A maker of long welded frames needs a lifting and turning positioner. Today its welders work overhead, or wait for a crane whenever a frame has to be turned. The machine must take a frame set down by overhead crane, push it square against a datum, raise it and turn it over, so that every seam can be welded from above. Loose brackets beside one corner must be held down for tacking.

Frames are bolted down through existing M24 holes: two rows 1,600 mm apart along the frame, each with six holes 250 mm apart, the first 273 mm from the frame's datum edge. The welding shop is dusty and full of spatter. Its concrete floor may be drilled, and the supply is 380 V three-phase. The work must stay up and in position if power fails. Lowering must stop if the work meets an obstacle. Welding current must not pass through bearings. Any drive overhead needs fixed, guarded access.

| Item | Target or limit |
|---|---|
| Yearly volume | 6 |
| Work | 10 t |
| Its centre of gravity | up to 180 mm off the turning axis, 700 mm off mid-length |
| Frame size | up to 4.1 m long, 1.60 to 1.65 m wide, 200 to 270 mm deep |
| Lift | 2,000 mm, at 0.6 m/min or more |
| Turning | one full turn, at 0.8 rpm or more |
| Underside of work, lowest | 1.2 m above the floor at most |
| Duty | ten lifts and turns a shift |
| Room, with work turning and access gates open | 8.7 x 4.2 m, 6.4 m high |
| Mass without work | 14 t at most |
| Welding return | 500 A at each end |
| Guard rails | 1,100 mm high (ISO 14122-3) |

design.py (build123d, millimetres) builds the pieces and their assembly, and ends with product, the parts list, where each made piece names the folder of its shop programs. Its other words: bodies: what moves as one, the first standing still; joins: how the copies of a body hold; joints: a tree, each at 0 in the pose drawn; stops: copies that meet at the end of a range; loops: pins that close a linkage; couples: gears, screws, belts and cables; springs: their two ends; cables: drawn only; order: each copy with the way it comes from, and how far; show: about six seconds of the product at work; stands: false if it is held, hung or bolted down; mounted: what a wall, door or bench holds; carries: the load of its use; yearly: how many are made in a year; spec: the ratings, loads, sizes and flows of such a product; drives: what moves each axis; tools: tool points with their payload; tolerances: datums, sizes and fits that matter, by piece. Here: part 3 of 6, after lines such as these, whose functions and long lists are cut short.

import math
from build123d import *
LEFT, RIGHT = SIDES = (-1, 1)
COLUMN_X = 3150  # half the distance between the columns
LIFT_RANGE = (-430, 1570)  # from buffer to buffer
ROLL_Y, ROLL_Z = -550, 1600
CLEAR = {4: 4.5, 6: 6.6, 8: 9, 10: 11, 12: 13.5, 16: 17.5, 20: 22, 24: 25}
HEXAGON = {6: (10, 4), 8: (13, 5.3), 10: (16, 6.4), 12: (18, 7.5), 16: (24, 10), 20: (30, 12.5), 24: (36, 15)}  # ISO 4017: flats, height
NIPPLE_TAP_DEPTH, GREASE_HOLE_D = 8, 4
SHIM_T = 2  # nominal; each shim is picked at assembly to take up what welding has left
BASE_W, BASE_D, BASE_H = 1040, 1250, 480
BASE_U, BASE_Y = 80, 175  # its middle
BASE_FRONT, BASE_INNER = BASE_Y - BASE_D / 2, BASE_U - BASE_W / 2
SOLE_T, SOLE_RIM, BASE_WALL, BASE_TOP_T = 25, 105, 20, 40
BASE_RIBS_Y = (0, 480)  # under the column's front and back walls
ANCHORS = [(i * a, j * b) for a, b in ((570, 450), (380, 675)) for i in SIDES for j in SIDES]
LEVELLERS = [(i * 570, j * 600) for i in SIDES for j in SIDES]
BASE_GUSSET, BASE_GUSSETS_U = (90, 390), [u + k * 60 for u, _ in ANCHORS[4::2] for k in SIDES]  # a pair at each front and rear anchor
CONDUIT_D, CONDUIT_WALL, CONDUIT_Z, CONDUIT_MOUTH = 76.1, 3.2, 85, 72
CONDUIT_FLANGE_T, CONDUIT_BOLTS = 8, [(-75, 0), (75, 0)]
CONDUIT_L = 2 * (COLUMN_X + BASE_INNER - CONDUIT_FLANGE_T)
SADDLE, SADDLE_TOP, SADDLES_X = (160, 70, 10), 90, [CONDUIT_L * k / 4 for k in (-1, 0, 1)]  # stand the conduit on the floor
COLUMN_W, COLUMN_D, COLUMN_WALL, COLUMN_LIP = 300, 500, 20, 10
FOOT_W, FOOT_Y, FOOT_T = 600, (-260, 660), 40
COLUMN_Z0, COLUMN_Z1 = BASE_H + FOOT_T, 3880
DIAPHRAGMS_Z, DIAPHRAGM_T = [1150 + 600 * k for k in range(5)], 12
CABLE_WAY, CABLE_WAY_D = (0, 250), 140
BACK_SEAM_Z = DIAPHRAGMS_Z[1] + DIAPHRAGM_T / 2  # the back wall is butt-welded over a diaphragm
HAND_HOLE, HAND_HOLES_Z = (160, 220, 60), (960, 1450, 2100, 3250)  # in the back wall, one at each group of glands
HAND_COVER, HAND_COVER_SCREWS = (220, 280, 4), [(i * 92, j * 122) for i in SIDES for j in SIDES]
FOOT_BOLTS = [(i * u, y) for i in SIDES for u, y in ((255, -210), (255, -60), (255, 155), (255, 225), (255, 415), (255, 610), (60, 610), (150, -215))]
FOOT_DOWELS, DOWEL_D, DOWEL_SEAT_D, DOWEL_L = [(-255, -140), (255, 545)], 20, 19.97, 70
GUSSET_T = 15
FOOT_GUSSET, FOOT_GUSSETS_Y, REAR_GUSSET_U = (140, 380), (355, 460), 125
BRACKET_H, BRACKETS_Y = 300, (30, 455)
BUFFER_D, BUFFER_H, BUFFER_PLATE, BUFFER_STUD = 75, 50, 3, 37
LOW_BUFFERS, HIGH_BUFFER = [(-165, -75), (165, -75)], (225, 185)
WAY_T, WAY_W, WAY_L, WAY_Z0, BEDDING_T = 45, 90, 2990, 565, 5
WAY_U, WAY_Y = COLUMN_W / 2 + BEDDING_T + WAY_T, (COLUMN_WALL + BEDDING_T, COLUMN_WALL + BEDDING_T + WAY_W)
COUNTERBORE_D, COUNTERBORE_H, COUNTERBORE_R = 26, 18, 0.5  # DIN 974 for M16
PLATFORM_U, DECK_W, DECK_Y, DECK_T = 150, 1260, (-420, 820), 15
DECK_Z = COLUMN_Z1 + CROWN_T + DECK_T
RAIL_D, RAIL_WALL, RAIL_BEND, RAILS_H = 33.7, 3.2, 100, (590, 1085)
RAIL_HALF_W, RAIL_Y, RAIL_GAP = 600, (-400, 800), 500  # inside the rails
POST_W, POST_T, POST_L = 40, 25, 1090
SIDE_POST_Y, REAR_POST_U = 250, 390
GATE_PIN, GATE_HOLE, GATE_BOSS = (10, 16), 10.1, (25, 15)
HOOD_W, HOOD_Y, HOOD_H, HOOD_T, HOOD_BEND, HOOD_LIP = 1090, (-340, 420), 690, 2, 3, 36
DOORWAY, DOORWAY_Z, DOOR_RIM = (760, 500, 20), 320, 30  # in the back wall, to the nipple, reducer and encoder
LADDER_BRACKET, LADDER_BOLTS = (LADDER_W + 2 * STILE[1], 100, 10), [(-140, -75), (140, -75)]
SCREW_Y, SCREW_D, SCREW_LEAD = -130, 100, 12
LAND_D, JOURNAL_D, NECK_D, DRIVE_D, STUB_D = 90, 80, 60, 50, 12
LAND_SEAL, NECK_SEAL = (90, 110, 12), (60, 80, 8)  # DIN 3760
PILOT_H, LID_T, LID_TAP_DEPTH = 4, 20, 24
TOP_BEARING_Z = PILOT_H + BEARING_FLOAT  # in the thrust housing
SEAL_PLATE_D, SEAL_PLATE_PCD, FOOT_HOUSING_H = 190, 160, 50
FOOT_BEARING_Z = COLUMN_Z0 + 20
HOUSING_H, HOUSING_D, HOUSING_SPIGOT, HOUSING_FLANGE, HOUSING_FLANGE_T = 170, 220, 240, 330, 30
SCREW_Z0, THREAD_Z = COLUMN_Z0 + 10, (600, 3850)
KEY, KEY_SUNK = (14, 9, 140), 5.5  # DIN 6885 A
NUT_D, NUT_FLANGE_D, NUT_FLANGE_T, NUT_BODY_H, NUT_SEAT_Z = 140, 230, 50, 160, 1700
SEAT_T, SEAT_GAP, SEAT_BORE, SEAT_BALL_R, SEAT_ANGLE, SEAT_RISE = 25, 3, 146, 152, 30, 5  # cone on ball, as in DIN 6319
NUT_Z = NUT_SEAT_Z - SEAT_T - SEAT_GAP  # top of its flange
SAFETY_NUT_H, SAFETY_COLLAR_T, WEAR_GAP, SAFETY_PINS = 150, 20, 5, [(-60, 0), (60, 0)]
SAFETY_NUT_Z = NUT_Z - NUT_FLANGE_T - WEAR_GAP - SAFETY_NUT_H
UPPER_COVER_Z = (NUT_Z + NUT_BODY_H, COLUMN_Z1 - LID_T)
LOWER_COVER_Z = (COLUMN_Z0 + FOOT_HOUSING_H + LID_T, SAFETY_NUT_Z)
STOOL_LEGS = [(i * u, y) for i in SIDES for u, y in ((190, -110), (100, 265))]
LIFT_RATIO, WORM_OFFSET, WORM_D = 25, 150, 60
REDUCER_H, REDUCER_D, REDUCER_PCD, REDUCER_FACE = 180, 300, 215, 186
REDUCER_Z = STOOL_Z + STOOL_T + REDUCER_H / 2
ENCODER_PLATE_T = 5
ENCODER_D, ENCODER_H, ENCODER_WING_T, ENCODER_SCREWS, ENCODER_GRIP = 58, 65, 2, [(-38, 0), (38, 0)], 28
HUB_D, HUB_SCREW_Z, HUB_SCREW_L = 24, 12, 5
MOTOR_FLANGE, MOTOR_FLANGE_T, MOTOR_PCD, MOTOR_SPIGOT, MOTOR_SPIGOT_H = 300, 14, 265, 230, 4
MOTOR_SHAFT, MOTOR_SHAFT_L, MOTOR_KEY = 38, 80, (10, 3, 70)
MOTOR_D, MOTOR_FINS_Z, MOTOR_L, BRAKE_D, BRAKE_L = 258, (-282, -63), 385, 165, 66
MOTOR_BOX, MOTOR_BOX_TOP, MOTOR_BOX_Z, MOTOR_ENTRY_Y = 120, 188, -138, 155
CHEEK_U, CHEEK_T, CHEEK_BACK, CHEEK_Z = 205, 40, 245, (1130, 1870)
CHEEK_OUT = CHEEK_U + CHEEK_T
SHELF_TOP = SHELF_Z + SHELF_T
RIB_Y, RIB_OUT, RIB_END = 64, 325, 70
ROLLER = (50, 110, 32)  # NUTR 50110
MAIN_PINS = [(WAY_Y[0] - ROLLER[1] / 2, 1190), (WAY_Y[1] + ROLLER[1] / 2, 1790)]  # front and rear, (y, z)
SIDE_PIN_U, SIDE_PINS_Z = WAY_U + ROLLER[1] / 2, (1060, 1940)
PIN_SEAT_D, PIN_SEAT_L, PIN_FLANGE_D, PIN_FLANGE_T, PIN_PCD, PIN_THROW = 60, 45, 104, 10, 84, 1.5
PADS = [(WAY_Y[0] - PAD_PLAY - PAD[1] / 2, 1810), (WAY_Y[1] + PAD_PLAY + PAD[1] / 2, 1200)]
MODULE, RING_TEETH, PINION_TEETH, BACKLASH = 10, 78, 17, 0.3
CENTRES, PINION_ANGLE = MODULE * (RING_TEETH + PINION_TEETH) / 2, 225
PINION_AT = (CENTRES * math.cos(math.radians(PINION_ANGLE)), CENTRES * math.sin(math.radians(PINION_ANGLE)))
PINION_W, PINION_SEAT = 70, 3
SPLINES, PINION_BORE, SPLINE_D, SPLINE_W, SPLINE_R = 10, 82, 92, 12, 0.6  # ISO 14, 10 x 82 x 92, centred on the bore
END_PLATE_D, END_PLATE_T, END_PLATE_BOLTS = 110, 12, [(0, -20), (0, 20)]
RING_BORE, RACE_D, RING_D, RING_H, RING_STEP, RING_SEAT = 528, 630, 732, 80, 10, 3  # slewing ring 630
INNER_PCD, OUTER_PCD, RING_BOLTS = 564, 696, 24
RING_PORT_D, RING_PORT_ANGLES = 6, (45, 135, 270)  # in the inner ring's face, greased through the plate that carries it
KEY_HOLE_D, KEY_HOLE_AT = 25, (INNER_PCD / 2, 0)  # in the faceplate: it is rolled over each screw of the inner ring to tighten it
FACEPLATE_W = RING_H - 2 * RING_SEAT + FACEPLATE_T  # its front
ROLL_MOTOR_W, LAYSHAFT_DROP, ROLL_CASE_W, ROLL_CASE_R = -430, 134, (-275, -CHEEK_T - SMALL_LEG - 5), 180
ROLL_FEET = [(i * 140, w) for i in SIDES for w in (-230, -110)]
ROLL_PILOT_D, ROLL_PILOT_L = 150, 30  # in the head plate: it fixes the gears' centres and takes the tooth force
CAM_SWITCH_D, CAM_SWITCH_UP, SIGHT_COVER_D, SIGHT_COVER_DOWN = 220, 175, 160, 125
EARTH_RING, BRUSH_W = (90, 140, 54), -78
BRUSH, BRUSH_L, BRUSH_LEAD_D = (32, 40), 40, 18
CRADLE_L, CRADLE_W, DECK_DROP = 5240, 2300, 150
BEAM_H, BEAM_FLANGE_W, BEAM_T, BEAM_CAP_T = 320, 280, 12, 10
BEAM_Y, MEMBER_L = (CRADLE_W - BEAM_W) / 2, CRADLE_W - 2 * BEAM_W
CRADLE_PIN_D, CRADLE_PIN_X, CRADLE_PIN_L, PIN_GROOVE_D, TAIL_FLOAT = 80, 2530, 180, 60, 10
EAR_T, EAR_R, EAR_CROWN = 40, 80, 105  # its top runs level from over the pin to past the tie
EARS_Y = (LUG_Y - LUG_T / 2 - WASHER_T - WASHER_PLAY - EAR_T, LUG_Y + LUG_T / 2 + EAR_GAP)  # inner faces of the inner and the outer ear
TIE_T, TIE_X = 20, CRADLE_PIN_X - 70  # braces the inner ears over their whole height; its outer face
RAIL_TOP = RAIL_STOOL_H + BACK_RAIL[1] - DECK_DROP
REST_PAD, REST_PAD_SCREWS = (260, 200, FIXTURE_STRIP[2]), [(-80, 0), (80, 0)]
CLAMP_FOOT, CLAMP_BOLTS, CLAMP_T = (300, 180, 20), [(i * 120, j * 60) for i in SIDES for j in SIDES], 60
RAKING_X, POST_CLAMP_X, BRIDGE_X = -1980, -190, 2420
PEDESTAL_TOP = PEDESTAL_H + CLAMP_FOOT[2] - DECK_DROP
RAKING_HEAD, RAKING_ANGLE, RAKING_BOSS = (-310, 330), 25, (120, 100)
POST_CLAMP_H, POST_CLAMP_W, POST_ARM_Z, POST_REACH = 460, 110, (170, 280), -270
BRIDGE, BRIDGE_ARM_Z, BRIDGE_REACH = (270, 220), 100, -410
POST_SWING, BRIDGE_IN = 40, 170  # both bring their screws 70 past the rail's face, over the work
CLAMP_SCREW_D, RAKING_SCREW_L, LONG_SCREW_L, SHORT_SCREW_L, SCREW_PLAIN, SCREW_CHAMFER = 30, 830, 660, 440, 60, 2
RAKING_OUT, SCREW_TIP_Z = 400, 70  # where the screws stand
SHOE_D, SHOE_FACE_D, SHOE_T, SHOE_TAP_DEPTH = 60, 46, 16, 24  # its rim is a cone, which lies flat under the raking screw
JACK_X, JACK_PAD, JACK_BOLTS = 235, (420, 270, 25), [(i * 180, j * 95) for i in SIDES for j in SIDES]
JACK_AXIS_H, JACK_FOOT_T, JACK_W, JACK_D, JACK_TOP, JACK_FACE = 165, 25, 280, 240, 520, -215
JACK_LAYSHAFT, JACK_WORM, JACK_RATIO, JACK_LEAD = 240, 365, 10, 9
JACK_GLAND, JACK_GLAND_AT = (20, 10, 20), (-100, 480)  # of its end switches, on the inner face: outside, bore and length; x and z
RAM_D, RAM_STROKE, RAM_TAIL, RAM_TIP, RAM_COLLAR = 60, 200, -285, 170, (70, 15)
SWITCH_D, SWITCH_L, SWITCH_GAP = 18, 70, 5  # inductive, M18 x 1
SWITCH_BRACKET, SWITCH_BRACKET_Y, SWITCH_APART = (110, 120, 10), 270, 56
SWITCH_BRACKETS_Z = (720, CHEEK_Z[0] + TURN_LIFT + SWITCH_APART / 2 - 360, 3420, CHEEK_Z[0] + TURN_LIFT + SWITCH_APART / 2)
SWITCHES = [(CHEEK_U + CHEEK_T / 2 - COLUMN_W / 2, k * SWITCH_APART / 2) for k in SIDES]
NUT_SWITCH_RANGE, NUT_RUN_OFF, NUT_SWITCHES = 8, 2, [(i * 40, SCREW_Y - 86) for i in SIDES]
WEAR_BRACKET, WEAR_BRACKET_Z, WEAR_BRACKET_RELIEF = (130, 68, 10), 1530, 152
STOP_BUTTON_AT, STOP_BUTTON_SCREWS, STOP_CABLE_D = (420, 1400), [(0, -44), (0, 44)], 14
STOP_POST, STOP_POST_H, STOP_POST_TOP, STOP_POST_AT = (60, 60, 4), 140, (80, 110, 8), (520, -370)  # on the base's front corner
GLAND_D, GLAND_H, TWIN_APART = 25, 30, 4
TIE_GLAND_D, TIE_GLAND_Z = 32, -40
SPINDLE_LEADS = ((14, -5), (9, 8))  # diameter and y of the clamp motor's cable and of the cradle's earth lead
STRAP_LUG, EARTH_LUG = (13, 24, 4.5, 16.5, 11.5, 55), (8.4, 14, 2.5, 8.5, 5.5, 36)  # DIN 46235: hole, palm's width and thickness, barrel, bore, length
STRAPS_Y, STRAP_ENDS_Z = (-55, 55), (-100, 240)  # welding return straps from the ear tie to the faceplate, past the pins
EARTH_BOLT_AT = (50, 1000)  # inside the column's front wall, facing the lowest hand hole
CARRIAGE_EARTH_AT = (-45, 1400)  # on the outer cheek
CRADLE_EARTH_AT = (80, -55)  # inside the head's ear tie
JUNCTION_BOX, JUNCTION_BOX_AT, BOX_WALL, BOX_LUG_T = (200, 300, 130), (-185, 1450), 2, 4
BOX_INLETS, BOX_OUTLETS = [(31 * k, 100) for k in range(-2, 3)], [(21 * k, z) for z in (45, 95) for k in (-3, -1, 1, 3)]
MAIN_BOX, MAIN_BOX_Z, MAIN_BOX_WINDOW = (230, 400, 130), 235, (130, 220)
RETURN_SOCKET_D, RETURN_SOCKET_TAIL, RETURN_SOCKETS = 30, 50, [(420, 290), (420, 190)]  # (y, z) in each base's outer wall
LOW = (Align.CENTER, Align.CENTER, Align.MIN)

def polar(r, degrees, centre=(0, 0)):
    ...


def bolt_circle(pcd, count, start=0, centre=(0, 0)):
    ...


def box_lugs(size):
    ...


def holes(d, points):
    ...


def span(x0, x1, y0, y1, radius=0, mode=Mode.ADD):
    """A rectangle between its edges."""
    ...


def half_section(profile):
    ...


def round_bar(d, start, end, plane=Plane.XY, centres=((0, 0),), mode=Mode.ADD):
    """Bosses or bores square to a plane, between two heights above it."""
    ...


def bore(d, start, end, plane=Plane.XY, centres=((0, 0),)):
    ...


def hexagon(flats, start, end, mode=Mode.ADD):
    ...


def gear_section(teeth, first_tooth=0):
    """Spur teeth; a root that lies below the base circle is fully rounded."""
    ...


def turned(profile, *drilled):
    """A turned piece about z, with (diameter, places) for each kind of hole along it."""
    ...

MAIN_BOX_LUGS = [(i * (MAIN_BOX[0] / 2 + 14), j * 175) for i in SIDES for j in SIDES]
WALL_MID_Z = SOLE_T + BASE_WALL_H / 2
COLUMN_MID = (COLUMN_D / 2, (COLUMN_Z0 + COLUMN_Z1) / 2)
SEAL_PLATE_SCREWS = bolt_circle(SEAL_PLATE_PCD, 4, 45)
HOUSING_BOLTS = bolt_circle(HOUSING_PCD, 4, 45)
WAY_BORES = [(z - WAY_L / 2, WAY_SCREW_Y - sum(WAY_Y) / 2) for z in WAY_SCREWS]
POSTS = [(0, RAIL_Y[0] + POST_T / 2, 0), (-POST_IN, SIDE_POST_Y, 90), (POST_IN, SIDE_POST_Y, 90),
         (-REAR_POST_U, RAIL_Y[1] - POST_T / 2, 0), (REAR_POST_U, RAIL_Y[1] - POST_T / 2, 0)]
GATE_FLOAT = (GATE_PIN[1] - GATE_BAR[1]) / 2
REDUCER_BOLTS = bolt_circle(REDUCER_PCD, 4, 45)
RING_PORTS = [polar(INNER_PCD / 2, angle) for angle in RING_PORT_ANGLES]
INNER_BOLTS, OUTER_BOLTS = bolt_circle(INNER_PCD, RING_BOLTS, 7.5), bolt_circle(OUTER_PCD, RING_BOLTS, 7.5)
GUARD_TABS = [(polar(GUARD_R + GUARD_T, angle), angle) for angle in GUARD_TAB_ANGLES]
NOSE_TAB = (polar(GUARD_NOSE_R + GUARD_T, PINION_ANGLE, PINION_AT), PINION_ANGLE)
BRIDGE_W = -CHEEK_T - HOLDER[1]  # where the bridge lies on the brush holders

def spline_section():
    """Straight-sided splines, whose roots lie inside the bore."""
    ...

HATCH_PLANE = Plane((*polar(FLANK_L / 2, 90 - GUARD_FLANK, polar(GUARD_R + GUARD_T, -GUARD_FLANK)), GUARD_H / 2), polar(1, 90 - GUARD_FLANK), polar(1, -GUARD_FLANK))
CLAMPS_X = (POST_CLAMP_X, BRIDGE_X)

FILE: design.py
def make_roller_inner():
    d, _, width = ROLLER
    return turned([(d, 0, 0.5), (78, 0), (78, 4), (68, 4), (68, width - 4), (78, width - 4), (78, width), (d, width, 0.5)])


def make_roller_tyre():
    _, outside, width = ROLLER
    return turned([(79, 1), (outside, 1, 1), (outside, width - 1, 1), (79, width - 1), (79, width - 4.05), (68.1, width - 4.05), (68.1, 4.05), (79, 4.05)])


def raceway(play):
    """The row of crossed rollers between the two rings, as points of a profile."""
    return [(RACE_D + play, RING_H / 2 - 14), (RACE_D + 28 + play, RING_H / 2), (RACE_D + play, RING_H / 2 + 14)]


def make_slewing_inner_ring():
    top = RING_H - RING_STEP
    with BuildPart() as ring:
        revolve(half_section([(RING_BORE, 0, 1), (RACE_D, 0), *raceway(0), (RACE_D, top), (RING_BORE, top, 1)]), Axis.Z)
        with Locations(*[(x, y, top) for x, y in INNER_BOLTS]):
            CounterBoreHole(CLEAR[16] / 2, COUNTERBORE_D / 2, COUNTERBORE_H)
        bore(RING_PORT_D, 0, RING_H / 2 + GREASE_HOLE_D, centres=RING_PORTS)
        for angle in RING_PORT_ANGLES:
            bore(GREASE_HOLE_D, INNER_PCD / 2, RING_D / 2, Plane((0, 0, RING_H / 2), z_dir=polar(1, angle)))
    return ring.part


RING_TAP_DEPTH = 36


def slewing_outer_ring(toothed):
    with BuildPart() as ring:
        if toothed:
            with BuildSketch(Plane.XY.offset(RING_STEP)):
                add(gear_section(RING_TEETH, PINION_ANGLE + 180 / RING_TEETH))
                holes(RING_D - 10, [(0, 0)])
            extrude(amount=RING_H - RING_STEP - 2 * RING_SEAT)
        revolve(half_section([(RACE_D + 0.3, RING_STEP), (RING_D, RING_STEP), (RING_D, RING_H, 1), (RACE_D + 0.3, RING_H), *raceway(0.3)[::-1]]), Axis.Z)
        bore(16, RING_H - RING_TAP_DEPTH, RING_H, centres=OUTER_BOLTS)
    return ring.part


def make_gear_ring():
    return slewing_outer_ring(True)


def make_tail_outer_ring():
    return slewing_outer_ring(False)


def make_earth_brush():
    """Bedded to the earth ring, whose axis is y."""
    r = EARTH_RING[1] / 2
    with BuildPart() as brush:
        with BuildSketch() as section:
            Rectangle(*BRUSH)
            chamfer(section.vertices(), 5)
        extrude(amount=r + BRUSH_L)
        bore(2 * r, -r, r, Plane.XZ)
    return brush.part


# ---------------------------------------------------------------- bought: motors and reducers

MOTOR_BOLTS = bolt_circle(MOTOR_PCD, 4, 45)
STATOR, STATOR_Z = (131, 210), (-235, -95)


def motor_housing(frame):
    """The flange's face lies on z = 0, the shaft points to +z, the terminal box faces +y."""
    back, front = MOTOR_FINS_Z[0] - frame, MOTOR_FINS_Z[1]
    with BuildPart() as housing:
        with BuildSketch(Plane.XY.offset(back)):
            Circle(MOTOR_D / 2 - 15)
            with PolarLocations(MOTOR_D / 2 - 10, 36):
                Rectangle(20, 4.5)
        extrude(amount=front - back)
        round_bar(MOTOR_SPIGOT - 20, front, 0)
        round_bar(MOTOR_FLANGE, -MOTOR_FLANGE_T, 0)
        round_bar(MOTOR_SPIGOT, 0, MOTOR_SPIGOT_H)
        bore(15, -MOTOR_FLANGE_T, 0, centres=MOTOR_BOLTS)
        with BuildSketch(Plane.XY.offset(MOTOR_BOX_Z)):
            span(-MOTOR_BOX / 2, MOTOR_BOX / 2, 90, MOTOR_BOX_TOP - 8)
        extrude(amount=MOTOR_BOX / 2, both=True)
        with Locations((0, MOTOR_BOX_TOP - 4, MOTOR_BOX_Z)):
            Box(MOTOR_BOX + 4, 8, MOTOR_BOX + 4)  # lid
        round_bar(30, -MOTOR_BOX / 2 - 20, MOTOR_BOX / 2 + 20, Plane.YZ, [(MOTOR_ENTRY_Y, MOTOR_BOX_Z)])  # a gland on each side
        for start, end in ((-MOTOR_BOX, -30), (30, MOTOR_BOX)):
            bore(18, start, end, Plane.YZ, [(MOTOR_ENTRY_Y, MOTOR_BOX_Z)])
        bore(STATOR[1], back + 15, front - 5)
        bore(MOTOR_SHAFT + 0.2, back, MOTOR_SPIGOT_H)
    return housing.part


def motor_stator(frame):
    (inside, outside), back, front = STATOR, STATOR_Z[0] - frame, STATOR_Z[1]
    return turned([(inside, back), (inside + 14, back), (inside + 14, back - 24, 6), (outside - 14, back - 24, 6), (outside - 14, back), (outside, back),
                   (outside, front), (outside - 14, front), (outside - 14, front + 24, 6), (inside + 14, front + 24, 6), (inside + 14, front), (inside, front)])


def motor_rotor(frame, brake=0):
    length = MOTOR_L + frame + brake
    with BuildPart() as rotor:
        round_bar(MOTOR_SHAFT, 25 - length, MOTOR_SHAFT_L)
        chamfer(rotor.edges().group_by(Axis.Z)[-1], 2)
        round_bar(STATOR[0] - 1, STATOR_Z[0] - frame, STATOR_Z[1])
        with Locations((0, MOTOR_SHAFT / 2, MOTOR_SHAFT_L / 2)):
            Box(MOTOR_KEY[0], 2 * MOTOR_KEY[1], MOTOR_KEY[2])
        with Locations((0, 0, 50 - length)):
            with PolarLocations(52, 7):
                Box(80, 3, 40)  # fan
    return rotor.part


def motor_cowl(frame, brake=0):
    length = MOTOR_L + frame + brake
    with BuildPart() as cowl:
        round_bar(MOTOR_D, -length, MOTOR_FINS_Z[0] - frame)
        fillet(cowl.edges().group_by(Axis.Z)[0], 30)
        offset(amount=-2, openings=cowl.faces().sort_by(Axis.Z)[-1])
        with BuildSketch(Plane.XY.offset(-length)):
            with PolarLocations(60, 18):
                Rectangle(60, 7)  # air grille
        extrude(amount=2, mode=Mode.SUBTRACT)
    return cowl.part


def motor_brake(frame, count=1):
    """Spring-applied: friction plate, lined disc, armature and magnet, on the rear shield; a second, smaller one stands behind the first."""
    z, inside = MOTOR_FINS_Z[0] - frame, MOTOR_SHAFT + 0.2
    profile = [(inside, z)]
    for d in (BRAKE_D, BRAKE_D - 15)[:count]:
        profile += [(d, z), (d, z - 8), (d - 30, z - 8), (d - 30, z - 19), (d, z - 19), (d, z - BRAKE_L, 3)]
        z -= BRAKE_L
    return turned([*profile, (inside, z)])


def motor_adapter(face, neck):
    """A reducer's IEC flange; the plane's normal points at the motor."""
    round_bar(150, -neck, 0, face)
    round_bar(MOTOR_FLANGE, -20, 0, face)
    bore(MOTOR_SPIGOT + 0.1, -MOTOR_SPIGOT_H - 1, 0, face)
    bore(12, -20, 0, face, MOTOR_BOLTS)


def input_shaft(length):
    """A reducer's worm or bevel pinion, bored and keyed for the motor's shaft, in the motor's coordinates."""
    with BuildPart() as shaft:
        round_bar(WORM_D, 10, length)
        bore(MOTOR_SHAFT, 0, MOTOR_SHAFT_L + 2)
        with Locations((0, MOTOR_SHAFT / 2, 0)):
            Box(MOTOR_KEY[0], 2 * MOTOR_KEY[1] + 0.6, MOTOR_SHAFT_L, align=LOW, mode=Mode.SUBTRACT)
    return shaft.part


def input_room(face, length):
    bore(WORM_D + 0.2, -length - 0.1, -9.9, face)
    bore(WORM_D - 10, -10, 0, face)


WORM_L, BEVEL_L = 290, 95
LIFT_FACE_PLANE = Plane((REDUCER_FACE, WORM_OFFSET, 0), (0, 1, 0), (1, 0, 0))
LIFT_WHEEL_D = 2 * WORM_OFFSET - WORM_D - 1


def make_lift_reducer_case():
    """The hollow shaft is z, the worm runs along x; both faces are alike."""
    face, half = LIFT_FACE_PLANE, REDUCER_H / 2
    with BuildPart() as case:
        round_bar(REDUCER_D, -half, half)
        fillet(case.edges().filter_by(GeomType.CIRCLE), 8)
        with BuildSketch(Plane.YZ):
            with Locations((WORM_OFFSET, 0)):
                RectangleRounded(130, 130, 25)
                with GridLocations(1, 24, 1, 4):
                    Rectangle(160, 6)  # cooling ribs
        extrude(amount=REDUCER_D / 2 - 5, both=True)
        motor_adapter(face, 50)
        bore(LIFT_WHEEL_D + 6, -25.1, 25.1)
        bore(75.2, -half, half)
        input_room(face, WORM_L)
        for start in (-half, half - 25):
            bore(12, start, start + 25, centres=REDUCER_BOLTS)
    return case.part


def make_lift_worm_wheel():
    with BuildPart() as wheel:
        round_bar(75, 2 - REDUCER_H / 2, REDUCER_H / 2 - 2)
        round_bar(LIFT_WHEEL_D, -25, 25)
        bore(DRIVE_D, -REDUCER_H, REDUCER_H)
        with Locations((0, -DRIVE_D / 2)):
            Box(KEY[0], 2 * (KEY[1] - KEY_SUNK) + 0.6, REDUCER_H, mode=Mode.SUBTRACT)
    return wheel.part


def make_worm():
    return input_shaft(WORM_L)


# The roll reducer's pieces lie about its output shaft: x runs back, y up, and z is w.
ROLL_FLOOR = SHELF_TOP + SHIM_T - ROLL_Z - PINION_AT[1]
ROLL_FACE_PLANE = Plane((0, 0, ROLL_MOTOR_W), (1, 0, 0), (0, 1, 0))
ROLL_MID_W = sum(ROLL_CASE_W) / 2
HELICAL_W, BEVEL_W = (-260, -220), (ROLL_MOTOR_W - 56, ROLL_MOTOR_W - WORM_D / 2 - 0.5)
CARRIER_W = (HELICAL_W[1] + 10, ROLL_CASE_W[1] - 50)
ROLL_OUTPUT = [(300, *CARRIER_W), (100, CARRIER_W[1], PINION_SEAT)]
ROLL_SUN = [(2 * LAYSHAFT_DROP - 61, *HELICAL_W), (60, HELICAL_W[1], CARRIER_W[1] - 20)]
ROLL_LAYSHAFT = [(130, *BEVEL_W), (40, BEVEL_W[0] - 30, HELICAL_W[0]), (60, *HELICAL_W)]


def stepped_shaft(steps, plane=Plane.XY, centre=(0, 0)):
    for d, start, end in steps:
        round_bar(d, start, end, plane, [centre])


def shaft_room(steps, plane=Plane.XY, centre=(0, 0)):
    for d, start, end in steps:
        bore(d + (0.2 if d <= 100 else 6), start - 0.1, end + 0.1, plane, [centre])


def make_roll_planetary_case():
    front = Plane.YZ.offset(-ROLL_CASE_R)
    with BuildPart() as case:
        with BuildSketch(Plane.XY.offset(ROLL_CASE_W[0])):
            Circle(ROLL_CASE_R - 1)
            span(-ROLL_CASE_R, ROLL_CASE_R, ROLL_FLOOR, 0)
        extrude(amount=ROLL_CASE_W[1] - ROLL_CASE_W[0])
        round_bar(CAM_SWITCH_D - 4, -35, 200, front, [(CAM_SWITCH_UP, ROLL_MID_W)])  # drum of the geared cam switch
        fillet(case.edges().group_by(Axis.X)[0], 30)
        round_bar(24, 200, 220, front, [(CAM_SWITCH_UP + 60, ROLL_MID_W)])  # its gland
        bore(10, 180, 220, front, [(CAM_SWITCH_UP + 60, ROLL_MID_W)])
        round_bar(ROLL_PILOT_D + 50, ROLL_CASE_W[1], -CHEEK_T)
        round_bar(ROLL_PILOT_D - 0.15, -CHEEK_T, ROLL_PILOT_L - CHEEK_T)
        chamfer(case.edges().group_by(Axis.Z)[-1], 1)
        shaft_room(ROLL_OUTPUT + ROLL_SUN)
        shaft_room(ROLL_LAYSHAFT, centre=(0, -LAYSHAFT_DROP))
        bore(20, -ROLL_FLOOR - 40, -ROLL_FLOOR, Plane.XZ, ROLL_FEET)
    return case.part


def make_roll_input_case():
    face = ROLL_FACE_PLANE
    with BuildPart() as case:
        with BuildSketch(face.offset(ROLL_FLOOR + 12)):
            RectangleRounded(240, 240, 70)
        extrude(amount=-ROLL_FLOOR - 52)
        with BuildSketch(Plane.XY.offset(ROLL_CASE_W[0])):
            span(-118, 118, ROLL_FLOOR + 14, -24, radius=30)
        extrude(amount=-70)
        motor_adapter(face, 45)
        input_room(face, BEVEL_L)
        shaft_room(ROLL_LAYSHAFT, centre=(0, -LAYSHAFT_DROP))
    return case.part


def make_roll_sight_cover():
    with BuildPart() as cover:
        round_bar(SIGHT_COVER_D, -ROLL_CASE_R - 14, -ROLL_CASE_R, Plane.YZ, [(-SIGHT_COVER_DOWN, ROLL_MID_W)])
        chamfer(cover.edges().group_by(Axis.X)[0], 4)
        bore(14, -ROLL_CASE_R - 14, -ROLL_CASE_R - 10, Plane.YZ, bolt_circle(SIGHT_COVER_D - 34, 6, centre=(-SIGHT_COVER_DOWN, ROLL_MID_W)))
    return cover.part


def make_roll_bevel_pinion():
    return input_shaft(BEVEL_L)


def make_roll_layshaft():
    with BuildPart() as shaft:
        stepped_shaft(ROLL_LAYSHAFT, centre=(0, -LAYSHAFT_DROP))
    return shaft.part


def make_roll_sun_shaft():
    with BuildPart() as shaft:
        stepped_shaft(ROLL_SUN)
    return shaft.part


OUTPUT_END = PINION_SEAT + PINION_W - 1


def make_roll_output_shaft():
    with BuildPart() as shaft:
        stepped_shaft(ROLL_OUTPUT + [(PINION_BORE, PINION_SEAT, OUTPUT_END)])
        with BuildSketch(Plane.XY.offset(PINION_SEAT)):
            add(spline_section())
            Circle(SPLINE_D / 2 - 0.2, mode=Mode.INTERSECT)  # a11
        extrude(amount=OUTPUT_END - PINION_SEAT)
        bore(61, CARRIER_W[0], CARRIER_W[1] - 19)
        bore(12, OUTPUT_END - 30, OUTPUT_END, centres=END_PLATE_BOLTS)
    return shaft.part


# The jack's pieces lie about its ram, which runs along y.
ALONG_RAM = Plane((0, 0, 0), (0, 0, 1), (0, 1, 0))
JACK_NUT = [(JACK_LAYSHAFT - 0.5, 30, 70), (100, -60, 100)]
JACK_WHEELS = [(JACK_LAYSHAFT - 0.5, 30, 70), (2 * (JACK_WORM - JACK_LAYSHAFT) - WORM_D - 1, -20, 20), (50, -90, 100)]
JACK_FACE_PLANE = Plane((JACK_FACE, 0, JACK_WORM), (0, 1, 0), (-1, 0, 0))


def make_jack_case():
    with BuildPart() as case:
        with BuildSketch(Plane.XZ):
            Circle(JACK_W / 2)
            span(-JACK_W / 2 + 8, JACK_W / 2 - 8, -JACK_AXIS_H, JACK_LAYSHAFT)
            span(JACK_FACE + 30, JACK_W / 2 - 6, JACK_W / 2 + 10, JACK_TOP, radius=35)
        extrude(amount=JACK_D / 2, both=True)
        with Locations((0, 0, -JACK_AXIS_H)):
            Box(JACK_PAD[0] - 10, JACK_PAD[1] - 20, JACK_FOOT_T, align=LOW)
        bore(CLEAR[20], -JACK_AXIS_H, JACK_FOOT_T - JACK_AXIS_H, centres=JACK_BOLTS)
        round_bar(200, -JACK_D / 2 - 25, JACK_D / 2 + 15, ALONG_RAM)  # bearing caps
        round_bar(120, RAM_TAIL - 10, 0, ALONG_RAM)  # tube over the ram's tail
        with Locations(*[(x, -JACK_D / 2, (JACK_W / 2 + JACK_TOP) / 2) for x in (-70, 70)]):
            Box(14, 36, JACK_TOP - JACK_W / 2 - 60)  # ribs
        round_bar(JACK_GLAND[0], JACK_D / 2, JACK_D / 2 + JACK_GLAND[2], ALONG_RAM, [JACK_GLAND_AT[::-1]])
        bore(JACK_GLAND[1], JACK_D / 2, JACK_D / 2 + JACK_GLAND[2], ALONG_RAM, [JACK_GLAND_AT[::-1]])
        motor_adapter(JACK_FACE_PLANE, 35)
        input_room(JACK_FACE_PLANE, WORM_L)
        shaft_room(JACK_NUT + [(RAM_D, RAM_TAIL, RAM_TIP)], ALONG_RAM)
        shaft_room(JACK_WHEELS, ALONG_RAM, (JACK_LAYSHAFT, 0))
        with BuildSketch(ALONG_RAM.offset(RAM_TAIL)):
            Rectangle(RAM_COLLAR[0] + 0.2, RAM_COLLAR[0] + 0.2)  # keeps the ram from turning, and ends its stroke
        extrude(amount=RAM_STROKE + RAM_COLLAR[1], mode=Mode.SUBTRACT)
    return case.part


def make_jack_layshaft():
    with BuildPart() as shaft:
        stepped_shaft(JACK_WHEELS, ALONG_RAM, (JACK_LAYSHAFT, 0))
    return shaft.part


def make_jack_nut():
    with BuildPart() as nut:
        stepped_shaft(JACK_NUT, ALONG_RAM)
        bore(RAM_D + 0.2, RAM_TAIL, RAM_TIP, ALONG_RAM)
    return nut.part


def make_jack_ram():
    with BuildPart() as ram:
        round_bar(RAM_D, RAM_TAIL, RAM_TIP, ALONG_RAM)
        with BuildSketch(ALONG_RAM.offset(RAM_TAIL)):
            Rectangle(RAM_COLLAR[0], RAM_COLLAR[0])
        extrude(amount=RAM_COLLAR[1])
        bore(20, RAM_TIP - 40, RAM_TIP, ALONG_RAM)
    return ram.part


# ---------------------------------------------------------------- bought: electrics


def make_encoder_body():
    with BuildPart() as body:
        round_bar(ENCODER_D, 0, ENCODER_H)
        chamfer(body.edges().group_by(Axis.Z)[-1], 2)
        with BuildSketch():
            SlotOverall(2 * ENCODER_SCREWS[1][0] + 12, 16)  # springy stator coupling
            holes(CLEAR[4], ENCODER_SCREWS)
        extrude(amount=ENCODER_WING_T)
        round_bar(15, ENCODER_H, ENCODER_H + 25)  # M12 plug
        bore(9, ENCODER_H + 5, ENCODER_H + 25)
        bore(STUB_D + 4, 0, 4)
        bore(HUB_D + 0.2, 3.9, ENCODER_GRIP + 6.1)
        bore(7, 0, ENCODER_D, Plane.XZ, [(0, HUB_SCREW_Z)])  # the key reaches the hub's set screw here
    return body.part


def make_encoder_hub():
    with BuildPart() as hub:
        round_bar(HUB_D, 4, ENCODER_GRIP + 6)
        bore(STUB_D, 4, ENCODER_GRIP + 2)
        bore(4, 0, HUB_D, Plane.XZ, [(0, HUB_SCREW_Z)])
    return hub.part


SWITCH_NOSE = SWITCH_BRACKET_Y + SWITCH_BRACKET[2] - CHEEK_BACK - SWITCH_GAP
COLLAR_BELOW = WEAR_BRACKET_Z + WEAR_BRACKET[2] - SAFETY_NUT_Z - SAFETY_COLLAR_T
WEAR_NOSE, OBSTACLE_NOSE = COLLAR_BELOW - NUT_SWITCH_RANGE - SCREW_LEAD / 4, COLLAR_BELOW - NUT_SWITCH_RANGE + NUT_RUN_OFF


def proximity_switch(nose):
    """With its lock nut, which bears on z = 0."""
    with BuildPart() as switch:
        round_bar(SWITCH_D, -nose, SWITCH_L - nose)
        hexagon(24, 0, 4)
        bore(6, SWITCH_L - nose - 10, SWITCH_L - nose)
    return switch.part


def make_limit_switch():
    return proximity_switch(SWITCH_NOSE)


def make_wear_switch():
    return proximity_switch(WEAR_NOSE)


def make_obstacle_switch():
    return proximity_switch(OBSTACLE_NOSE)


def make_switch_nut():
    with BuildPart() as nut:
        hexagon(24, 0, 4)
        bore(SWITCH_D, 0, 4)
    return nut.part


def cable_gland(size, *ways):
    """With (diameter, places) for each kind of hole in its insert."""
    with BuildPart() as gland:
        revolve(half_section([(0, -10), (size, -10, 0.7), (size, 0), (size + 3, 0), (size + 3, GLAND_H, 4), (0, GLAND_H)]), Axis.Z)
        hexagon(size + 4, 0, 7)
        for d, centres in ways:
            bore(d, -10, GLAND_H, centres=centres)
    return gland.part


def make_cable_gland():
    return cable_gland(GLAND_D, (17, [(0, 0)]))


def make_twin_gland():
    return cable_gland(GLAND_D, (5.5, [(0, k * TWIN_APART) for k in SIDES]))


def make_spindle_gland():
    return cable_gland(TIE_GLAND_D, *[(d + 0.5, [(y, 0)]) for d, y in SPINDLE_LEADS])


def cable_lug(hole, width, t, barrel, inside, length):
    with BuildPart() as lug:
        with BuildSketch():
            span(-width / 2, length / 2, -width / 2, width / 2, radius=width / 4)
            holes(hole, [(0, 0)])
        extrude(amount=t)
        round_bar(barrel, 0.4 * length, length, Plane.YZ, [(0, barrel / 2 + 1)])
        bore(inside, length / 2, length, Plane.YZ, [(0, barrel / 2 + 1)])
    return lug.part


def make_strap_lug():
    return cable_lug(*STRAP_LUG)


def make_earth_lug():
    return cable_lug(*EARTH_LUG)


def edge_bush(hole, *below):
    """Its flange lies on z = 0; below: the profile of what goes into the hole."""
    return turned([(hole + 0.2, 0), (hole + 12, 0), (hole + 12, 4, 1), (hole - 10, 4, 2), *below])

def make_diaphragm_grommet():
    d, t = CABLE_WAY_D, DIAPHRAGM_T
    return edge_bush(d, (d - 10, -t - 5), (d - 2, -t - 5), (d + 3, -t), (d + 0.2, -t))


def make_cable_bush():
    return edge_bush(CABLE_WAY_D, (CABLE_WAY_D - 10, -30), (CABLE_WAY_D + 0.2, -30, 1))


def make_conduit_bush():
    return edge_bush(CONDUIT_MOUTH, (CONDUIT_MOUTH - 10, -BASE_WALL), (CONDUIT_MOUTH + 0.2, -BASE_WALL, 1))


def end_plug(hole, head):
    return turned([(0, -14), (hole + 0.2, -14, 1), (hole + 0.2, 0), (head, 0), (head, 5, 2), (0, 5)])


def make_rail_plug():
    return end_plug(RAIL_D - 2 * RAIL_WALL, RAIL_D)


def make_faceplate_plug():
    return end_plug(KEY_HOLE_D, KEY_HOLE_D + 7)


def make_pipe_bush():
    inside = RAIL_D - 2 * RAIL_WALL
    return turned([(21, -14), (inside + 0.2, -14, 1), (inside + 0.2, 0), (RAIL_D - 1, 0), (RAIL_D - 1, 5, 1), (21, 5, 2)])


def make_stop_station():
    with BuildPart() as box:
        with BuildSketch():
            RectangleRounded(68, 68, 5)
        extrude(amount=53)
        with BuildSketch():
            SlotOverall(2 * STOP_BUTTON_SCREWS[1][1] + 14, 18, rotation=90)
            holes(CLEAR[4], STOP_BUTTON_SCREWS)
        extrude(amount=BOX_LUG_T)
        round_bar(30, 53, 64)
        bore(STOP_CABLE_D, 0, 25)  # the cable enters from behind
    return box.part


def make_stop_mushroom():
    with BuildPart() as head:
        round_bar(40, 73, 92)
        fillet(head.edges().group_by(Axis.Z)[-1], 9)
        round_bar(18, 64, 73)
    return head.part


BOX_LID_H, BOX_GLAND_H, TERMINALS_H = 12, 22, 60


def steel_box(size, lugs):
    """An open enclosure on z = 0 with four lugs."""
    with BuildSketch() as walls:
        RectangleRounded(size[0], size[1], 8)
    extrude(walls.sketch, amount=size[2] - BOX_LID_H)
    with BuildSketch() as tabs:
        with Locations(*lugs):
            RectangleRounded(30, 30, 4)
        holes(CLEAR[8], lugs)
    extrude(tabs.sketch, amount=BOX_LUG_T)
    with BuildSketch(Plane.XY.offset(BOX_WALL)) as room:
        RectangleRounded(size[0] - 2 * BOX_WALL, size[1] - 2 * BOX_WALL, 6)
    extrude(room.sketch, amount=size[2], mode=Mode.SUBTRACT)


def box_lid(size):
    with BuildPart() as lid:
        with BuildSketch(Plane.XY.offset(size[2] - BOX_LID_H)):
            RectangleRounded(size[0] + 2, size[1] + 2, 9)
        extrude(amount=BOX_LID_H)
        offset(amount=-3, openings=lid.faces().sort_by(Axis.Z)[0])
    return lid.part


def make_junction_box():
    half = JUNCTION_BOX[1] / 2
    with BuildPart() as box:
        steel_box(JUNCTION_BOX, box_lugs(JUNCTION_BOX))
        Box(JUNCTION_BOX[0] - 24, TERMINALS_H, JUNCTION_BOX[2] - 18, align=LOW)  # terminal rail
        for start, glands in ((half - BOX_WALL, BOX_INLETS), (-half - BOX_GLAND_H, BOX_OUTLETS)):
            round_bar(26, start, start + BOX_GLAND_H + BOX_WALL, Plane.XZ, glands)
            bore(17, start, start + BOX_GLAND_H + BOX_WALL, Plane.XZ, glands)
    return box.part


def make_junction_lid():
    return box_lid(JUNCTION_BOX)


MAIN_TERMINALS = 80  # their height above the back of the box


def make_main_box():
    with BuildPart() as box:
        steel_box(MAIN_BOX, MAIN_BOX_LUGS)
        with BuildSketch():
            RectangleRounded(*MAIN_BOX_WINDOW, 20)
        extrude(amount=BOX_WALL, mode=Mode.SUBTRACT)
        with Locations((0, 0, MAIN_TERMINALS)):
            Box(MAIN_BOX[0] - BOX_WALL, MAIN_BOX_WINDOW[1], 12, align=LOW)
    return box.part


def make_main_lid():
    return box_lid(MAIN_BOX)


def bulkhead_socket(coding, *contacts):
    """Heavy-duty socket. Each has its coding rib in another place; contacts: (diameter, grid) for each size."""
    with BuildPart() as socket:
        with BuildSketch():
            RectangleRounded(94, 44, 4)
        extrude(amount=28)
        with BuildSketch(Plane.XY.offset(28)):
            RectangleRounded(80, 34, 2)
            span(coding - 2, coding + 2, 13, 17, mode=Mode.SUBTRACT)
        extrude(amount=-10, mode=Mode.SUBTRACT)
        with BuildSketch(Plane.XY.offset(18)):
            for d, grid in contacts:
                with GridLocations(*grid):
                    Circle(d / 2)
        extrude(amount=-10, mode=Mode.SUBTRACT)
    return socket.part


MOTOR_CONTACTS = ((6, (56, 9, 2, 3)), (2.5, (8, 8, 4, 3)))  # 6 of 40 A and 12 of 10 A


def make_main_socket():
    return bulkhead_socket(-30, (2.5, (6, 4.5, 12, 6)))


def make_encoder_socket():
    return bulkhead_socket(-10, (2.5, (8, 8, 8, 3)))


def make_roll_socket():
    return bulkhead_socket(5, *MOTOR_CONTACTS)


def make_lift_socket():
    return bulkhead_socket(20, *MOTOR_CONTACTS)


def make_earth_stud():
    with BuildPart() as stud:
        round_bar(10, 0, 30)
        hexagon(HEXAGON[10][0], 0, 8)
        hexagon(HEXAGON[10][0], 14, 22)
    return stud.part


def make_return_socket():
    """Its insulating body screws into the wall; the cable is clamped in its tail."""
    d, tail = RETURN_SOCKET_D, RETURN_SOCKET_TAIL
    return turned([(0, 20 - tail), (16.5, 20 - tail), (16.5, -tail), (d - 4, -tail, 1), (d - 4, -BASE_WALL), (d, -BASE_WALL, 0.7), (d, 0), (40, 0), (40, 28, 2),
                   (13, 28, 1), (13, 4), (0, 4)])


def make_warning_sounder():
    with BuildPart() as sounder:
        round_bar(50, 0, 45)
        fillet(sounder.edges().group_by(Axis.Z)[-1], 18)
    return sounder.part


# ---------------------------------------------------------------- where the pieces stand

UP, DOWN, FRONT, BACK, ALONG = (0, 0, 1), (0, 0, -1), (0, -1, 0), (0, 1, 0), (1, 0, 0)
OVER = Rot(180, 0, 0)


def out(s):
    return (s, 0, 0)


def at(point, z=UP, x=None):
    return Location(Plane(point, x or (BACK if z[0] else ALONG), z))


def col(s, u, y, z):
    return (s * (COLUMN_X + u), y, z)


def head(s, w, y=0, z=0):
    return col(s, -CHEEK_OUT - w, ROLL_Y + y, ROLL_Z + z)


def cradle(x, y, z):
    return (x, ROLL_Y + y, ROLL_Z + z)


def lying(s, u, y, z, t, hand=1):
    """A plate drawn in (u, y) that fills z to z + t; hand -1 turns it inward."""
    return at(col(s, u, y, z + t * (s * hand < 0)), (0, 0, s * hand), out(s * hand))


def facing(s, u, y, z, t, hand=1):
    """A plate drawn in (u, z) that fills y to y + t; hand -1 turns it inward."""
    return at(col(s, u, y + t * (s * hand > 0), z), (0, -s * hand, 0), out(s * hand))


def sideways(s, u, y, z, t, hand=1):
    """A plate drawn in (y, z) that fills u to u + t; hand -1 turns it forward."""
    return at(col(s, u + t * (s * hand < 0), y, z), out(hand), (0, hand, 0))


def on_screw(s, z):
    return at(col(s, 0, SCREW_Y, z))


def on_head(s, w, y=0, z=0):
    return at(head(s, w, y, z), out(-s), (0, -s, 0))


def way_seat(s, i):
    return at(col(s, i * (WAY_U - WAY_T), sum(WAY_Y) / 2, WAY_Z0 + WAY_L / 2), out(s * i), (0, 0, -s * i))


def on_gate(s, along, height, off):
    """From the outer rear post toward the inner one, so far off their faces."""
    return at(col(s, PLATFORM_U + REAR_POST_U - along, RAIL_Y[1] - POST_T - off, DECK_Z + height), FRONT, out(-s))


def roller_pins(s):
    """Two front, two rear and four side pins."""
    return ([at(col(s, i * CHEEK_OUT, y, z), out(-s * i), UP) for y, z in MAIN_PINS for i in SIDES]
            + [at(col(s, i * SIDE_PIN_U, RIB_Y + CHEEK_T, z), FRONT, UP) for z in SIDE_PINS_Z for i in SIDES])


def flange_bolts(motors):
    return [seat * Pos(x, y, -MOTOR_FLANGE_T) * OVER for seat in motors for x, y in MOTOR_BOLTS]


STOP_Z = CHEEK_Z[1] + LIFT_RANGE[1] + BUFFER_H
HOOD_MID_Y, BEAM_MID, CLAMP_Z = sum(HOOD_Y) / 2, -DECK_DROP - BEAM_H / 2, RAIL_TOP + CLAMP_FOOT[2]
LADDER_BRACKETS_Z = (BASE_H, DECK_Z - DECK_T - LADDER_BRACKET[2])
GATE_BAR_OFF = GATE_BOSS[1] + GATE_FLOAT
EAR_FRONTS = [ROLL_Y + j * (y + EAR_T / 2) - EAR_T / 2 for j in SIDES for y in EARS_Y]
HAND_COVER_SEATS = [seat for s in SIDES for seat in [at(col(s, 0, COLUMN_D, z), BACK) for z in HAND_HOLES_Z]
                    + [at(col(s, BASE_INNER + BASE_W, CABLE_WAY[1], WALL_MID_Z), out(s))]]
EARTH_SEATS = [at(col(s, EARTH_BOLT_AT[0], COLUMN_WALL, EARTH_BOLT_AT[1]), BACK, DOWN) for s in SIDES]
CARRIAGE_EARTH_SEATS = [at(col(s, CHEEK_OUT, *CARRIAGE_EARTH_AT), out(s), DOWN) for s in SIDES]
CRADLE_EARTH_SEAT = at(cradle(TIE_T - TIE_X, *CRADLE_EARTH_AT), ALONG, UP)
STRAP_SEATS = [seat for s in SIDES for y in STRAPS_Y
               for seat in (at(cradle(s * TIE_X, y, STRAP_ENDS_Z[0]), out(s), UP), at(head(s, FACEPLATE_W, y, STRAP_ENDS_Z[1]), out(-s), DOWN))]
LIMIT_SEATS = [at(col(s, COLUMN_W / 2 + u, SWITCH_BRACKET_Y + SWITCH_BRACKET[2], z + up), BACK) for s in SIDES for z in SWITCH_BRACKETS_Z for u, up in SWITCHES]
NUT_SWITCH_SEATS = [at(col(s, u, y, WEAR_BRACKET_Z + WEAR_BRACKET[2])) for s in SIDES for u, y in NUT_SWITCHES]
BUFFER_SEATS = [seat for s in SIDES for seat in [at(col(s, u, y, COLUMN_Z0)) for u, y in LOW_BUFFERS]
                + [at(col(s, i * HIGH_BUFFER[0], HIGH_BUFFER[1], STOP_Z), DOWN) for i in SIDES]]
SEAL_PLATE_SEATS = [seat for s in SIDES for seat in (on_screw(s, COLUMN_Z0 + FOOT_HOUSING_H), on_screw(s, COLUMN_Z1) * OVER)]
BALL_BEARING_SEATS = [on_screw(s, z) for s in SIDES for z in (FOOT_BEARING_Z, COLUMN_Z1 + TOP_BEARING_Z)]
LIFT_MOTOR_SEATS = [at(col(s, REDUCER_FACE, SCREW_Y + WORM_OFFSET, REDUCER_Z), out(-s), (0, -s, 0)) for s in SIDES]
POST_SEATS = [at(col(s, PLATFORM_U + u, y, DECK_Z)) * Rot(0, 0, turn) for s in SIDES for u, y, turn in POSTS]
DOOR_SEATS = [at(col(s, PLATFORM_U, HOOD_Y[1], DECK_Z + DOORWAY_Z), BACK, out(LEFT)) for s in SIDES]
PIN_SEATS = [seat for s in SIDES for seat in roller_pins(s)]
ROLLER_SEATS = [seat * Pos(PIN_THROW, 0, PIN_SEAT_L) for seat in PIN_SEATS]
PAD_SEATS = [at(col(s, i * CHEEK_U, y, z), out(-s * i), UP) for s in SIDES for y, z in PADS for i in SIDES]
ROLL_REDUCER_SEAT = on_head(LEFT, 0, *PINION_AT)
PINION_SEAT_PLACE = ROLL_REDUCER_SEAT * Rot(0, 0, PINION_ANGLE - 180)  # a tooth points at the roll axis
ROLL_MOTOR_SEATS = [at(head(LEFT, ROLL_MOTOR_W, *PINION_AT), DOWN, FRONT)]
GEAR_GUARD_SEAT = on_head(LEFT, 0) * Rot(0, 0, PINION_ANGLE)
HATCH_SEAT = GEAR_GUARD_SEAT * Location(HATCH_PLANE)
TAB_SEATS = [at(head(s, 0, *root), out(-s), (0, *polar(1, angle))) for s in SIDES for root, angle in GUARD_TABS + [NOSE_TAB] * (s == LEFT)]
BRUSH_SEATS = [at(head(s, BRUSH_W), way, BACK) for s in SIDES for way in (UP, DOWN)]
HUB_SCREW_SEAT = at((0, -STUB_D / 2 - HUB_SCREW_L, HUB_SCREW_Z), FRONT)
ROLL_ENCODER_SEAT = on_head(RIGHT, BRIDGE_W - ENCODER_PLATE_T) * OVER
CRADLE_PIN_SEATS = [at(cradle(s * CRADLE_PIN_X, j * (EARS_Y[1] + EAR_T), 0), (0, j, 0), out(-j)) for s in SIDES for j in SIDES]
CLAMP_SEATS = [at(cradle(RAKING_X, -BEAM_Y, PEDESTAL_TOP + CLAMP_FOOT[2])), *[at(cradle(x, BEAM_Y, CLAMP_Z)) for x in CLAMPS_X]]  # on top of each foot
ARM_SEATS = [seat * shift for seat, shift in zip(CLAMP_SEATS, (Pos(0, 0), Rot(0, 0, POST_SWING), Pos(0, -BRIDGE_IN)))]
ON_EDGE = at((0, CLAMP_T / 2, 0), FRONT)
RAKING_TIP, RAKING_WAY = polar(-RAKING_OUT, 90 - RAKING_ANGLE, RAKING_HEAD), polar(1, 90 - RAKING_ANGLE)
HAND_SCREW_SEATS = [ARM_SEATS[0] * at((RAKING_TIP[0], 0, RAKING_TIP[1]), (RAKING_WAY[0], 0, RAKING_WAY[1])),
                    *[ARM_SEATS[k] * Pos(x, 0, SCREW_TIP_Z) for k, x in ((2, BRIDGE_REACH), (2, 0), (1, POST_REACH))]]
WORK_Z = REST_PAD[2] - DECK_DROP  # pads and strips
RAKING_DROP = (HAND_SCREW_SEATS[0].position.Z - ROLL_Z - WORK_Z - SHOE_FACE_D / 2 * RAKING_WAY[0]) / RAKING_WAY[1] - SHOE_T
# Each screw runs down to the pad, the strips' level or its thread's end, and up until its shoe meets the arm.
HAND_SCREW_TRAVELS = [(-RAKING_DROP, RAKING_OUT - RAKING_BOSS[1] / 2), *2 * [(WORK_Z + SHOE_T - CLAMP_Z - SCREW_TIP_Z, BRIDGE_ARM_Z - SCREW_TIP_Z)],
                      (POST_ARM_Z[1] + SCREW_PLAIN - SHORT_SCREW_L - SCREW_TIP_Z, POST_ARM_Z[0] - SCREW_TIP_Z)]
JACK_SEAT = at(cradle(JACK_X, -BEAM_Y, JACK_PAD[2] + JACK_AXIS_H - DECK_DROP))
CLAMP_MOTOR_SEATS = [JACK_SEAT * at((JACK_FACE, 0, JACK_WORM), ALONG, DOWN)]
STOP_POST_SEATS = [at(col(s, *STOP_POST_AT, BASE_H)) for s in SIDES]
COLUMN_STOP_SEATS = [at(col(s, COLUMN_W / 2, *STOP_BUTTON_AT), out(s), (0, s, 0)) for s in SIDES]
STOP_SEATS = COLUMN_STOP_SEATS + [seat * Pos(0, 0, STOP_POST_H + STOP_POST_TOP[2]) for seat in STOP_POST_SEATS]
JUNCTION_SEATS = [at(col(s, CHEEK_OUT, *JUNCTION_BOX_AT), out(s), (0, s, 0)) for s in SIDES]
MAIN_BOX_SEAT = at(col(LEFT, BASE_U, BASE_FRONT, MAIN_BOX_Z), FRONT)
SOCKET_WALL = MAIN_BOX_SEAT * at((-MAIN_BOX[0] / 2, 0, MAIN_BOX[2] / 2), out(LEFT), UP)

PLACES = {
    # Bases
    "Base sole": [lying(s, BASE_U, BASE_Y, 0, SOLE_T) for s in SIDES],
    "Base outer wall": [sideways(s, BASE_INNER + BASE_W - BASE_WALL, BASE_Y, WALL_MID_Z, BASE_WALL) for s in SIDES],
    "Base inner wall": [sideways(s, BASE_INNER, BASE_Y, WALL_MID_Z, BASE_WALL) for s in SIDES],
    "Base box wall": [facing(LEFT, BASE_U, BASE_FRONT, WALL_MID_Z, BASE_WALL)],
    "Base end wall": [facing(s, BASE_U, BASE_FRONT + y, WALL_MID_Z, BASE_WALL) for s, y in ((LEFT, BASE_D - BASE_WALL), (RIGHT, 0), (RIGHT, BASE_D - BASE_WALL))],
    "Base rib": [facing(s, BASE_U, y, WALL_MID_Z, BASE_WALL) for s in SIDES for y in BASE_RIBS_Y],
    "Base top": [lying(s, 0, 0, BASE_H - BASE_TOP_T, BASE_TOP_T) for s in SIDES],
    "Base gusset": [sideways(s, BASE_U + u - GUSSET_T / 2, BASE_Y + j * BASE_D / 2, SOLE_T, GUSSET_T, j) for s in SIDES for j in SIDES for u in BASE_GUSSETS_U],
    "Stop post": STOP_POST_SEATS,
    "Stop post top": [seat * Pos(0, 0, STOP_POST_H) for seat in STOP_POST_SEATS],
    "Anchor stud": [at(col(s, BASE_U + u, BASE_Y + y, 0)) for s in SIDES for u, y in ANCHORS],
    "Anchor nut": [at(col(s, BASE_U + u, BASE_Y + y, SOLE_T)) for s in SIDES for u, y in ANCHORS],
    "Levelling screw": [at(col(s, BASE_U + u, BASE_Y + y, 50)) for s in SIDES for u, y in LEVELLERS],
    "Floor conduit": [at((-CONDUIT_L / 2, CABLE_WAY[1], CONDUIT_Z), ALONG)],
    "Conduit flange": [sideways(s, BASE_INNER - CONDUIT_FLANGE_T, CABLE_WAY[1], CONDUIT_Z, CONDUIT_FLANGE_T) for s in SIDES],
    "Conduit saddle": [at((x - SADDLE[2] / 2, CABLE_WAY[1], 0), ALONG) for x in SADDLES_X],
    "Conduit bolt": [at(col(s, BASE_INNER - CONDUIT_FLANGE_T, CABLE_WAY[1] + y, CONDUIT_Z), out(-s)) for s in SIDES for y, _ in CONDUIT_BOLTS],
    # Columns
    "Column foot": [lying(s, 0, 0, BASE_H, FOOT_T) for s in SIDES],
    "Column face": [facing(s, 0, 0, COLUMN_MID[1], COLUMN_WALL) for s in SIDES],
    "Lower column back": [at(col(s, 0, COLUMN_D, COLUMN_Z0), FRONT) for s in SIDES],
    "Upper column back": [at(col(s, 0, COLUMN_D, BACK_SEAM_Z), FRONT) for s in SIDES],
    "Column inner wall": [sideways(s, -COLUMN_W / 2, *COLUMN_MID, COLUMN_WALL) for s in SIDES],
    "Column outer wall": [sideways(s, COLUMN_W / 2 - COLUMN_WALL, *COLUMN_MID, COLUMN_WALL) for s in SIDES],
    "Column diaphragm": [at(col(s, 0, COLUMN_D / 2, z)) for s in SIDES for z in DIAPHRAGMS_Z],
    "Foot gusset": [facing(s, i * COLUMN_W / 2, y, COLUMN_Z0, GUSSET_T, i) for s in SIDES for i in SIDES for y in FOOT_GUSSETS_Y]
    + [sideways(s, i * REAR_GUSSET_U - GUSSET_T / 2, COLUMN_D, COLUMN_Z0, GUSSET_T) for s in SIDES for i in SIDES],
    "Column crown": [at(col(s, 0, 0, COLUMN_Z1)) for s in SIDES],
    "Outer bracket": [facing(s, COLUMN_W / 2, y, DECK_Z - DECK_T, GUSSET_T) for s in SIDES for y in BRACKETS_Y],
    "Inner bracket": [facing(s, -COLUMN_W / 2, y, DECK_Z - DECK_T, GUSSET_T, -1) for s in SIDES for y in BRACKETS_Y],
    "Rear bracket": [sideways(s, i * REAR_GUSSET_U - GUSSET_T / 2, COLUMN_D, DECK_Z - DECK_T, GUSSET_T) for s in SIDES for i in SIDES],
    "Crown gusset": [sideways(s, i * (COLUMN_W - COLUMN_WALL) / 2, 0, COLUMN_Z1, 0, -1) * Pos(0, 0, GUSSET_T / 2) * OVER for s in SIDES for i in SIDES],
    "Deck": [lying(s, 0, 0, DECK_Z - DECK_T, DECK_T) for s in SIDES],
    "Stool leg": [at(col(s, u, SCREW_Y + y, DECK_Z)) for s in SIDES for u, y in STOOL_LEGS],
    "Stop block": [at(col(s, i * COLUMN_W / 2, HIGH_BUFFER[1], STOP_Z), UP, out(s * i)) for s in SIDES for i in SIDES],
    "Switch bracket": [facing(s, COLUMN_W / 2, SWITCH_BRACKET_Y, z, SWITCH_BRACKET[2]) for s in SIDES for z in SWITCH_BRACKETS_Z],
    "Dowel": [at(col(s, u, y, BASE_H - DOWEL_L / 2)) for s in SIDES for u, y in FOOT_DOWELS],
    "Foot washer": [at(col(s, u, y, COLUMN_Z0)) for s in SIDES for u, y in FOOT_BOLTS],
    "Foot bolt": [at(col(s, u, y, COLUMN_Z0 + 4)) for s in SIDES for u, y in FOOT_BOLTS],
    "Way bedding": [way_seat(s, i) * Pos(0, 0, -BEDDING_T) for s in SIDES for i in SIDES],
    "Guide way": [way_seat(s, i) for s in SIDES for i in SIDES],
    "Way screw": [way_seat(s, i) * Pos(x, y, WAY_T - COUNTERBORE_H) for s in SIDES for i in SIDES for x, y in WAY_BORES],
    "Buffer plate": BUFFER_SEATS,
    "Buffer rubber": BUFFER_SEATS,
    "Hand hole cover": HAND_COVER_SEATS,
    "Cover screw": [seat * Pos(x, y, HAND_COVER[2]) for seat in HAND_COVER_SEATS for x, y in HAND_COVER_SCREWS],
    # Lift screws
    "Foot housing": [on_screw(s, COLUMN_Z0) for s in SIDES],
    "Seal plate": SEAL_PLATE_SEATS,
    "Land seal": [seat * Pos(0, 0, LAND_SEAL[2] + 1 - PILOT_H) * OVER for seat in SEAL_PLATE_SEATS],
    "Foot housing screw": [on_screw(s, LOWER_COVER_Z[0]) * Pos(x, y) for s in SIDES for x, y in SEAL_PLATE_SCREWS],
    "Ball bearing inner": BALL_BEARING_SEATS,
    "Ball bearing outer": BALL_BEARING_SEATS,
    "Lift screw": [on_screw(s, SCREW_Z0) for s in SIDES],
    "Load nut": [on_screw(s, NUT_Z) for s in SIDES],
    "Nut seat": [on_screw(s, NUT_SEAT_Z - SEAT_T) for s in SIDES],
    "Safety nut": [on_screw(s, SAFETY_NUT_Z) for s in SIDES],
    "Upper cover spring": [on_screw(s, UPPER_COVER_Z[0]) for s in SIDES],
    "Lower cover spring": [on_screw(s, LOWER_COVER_Z[0]) for s in SIDES],
    "Thrust housing": [on_screw(s, COLUMN_Z1) for s in SIDES],
    "Housing bolt": [on_screw(s, DECK_Z + HOUSING_FLANGE_T) * Pos(x, y) for s in SIDES for x, y in HOUSING_BOLTS],
    "Seal plate screw": [on_screw(s, COLUMN_Z1 - LID_T) * Pos(x, y) * OVER for s in SIDES for x, y in SEAL_PLATE_SCREWS],
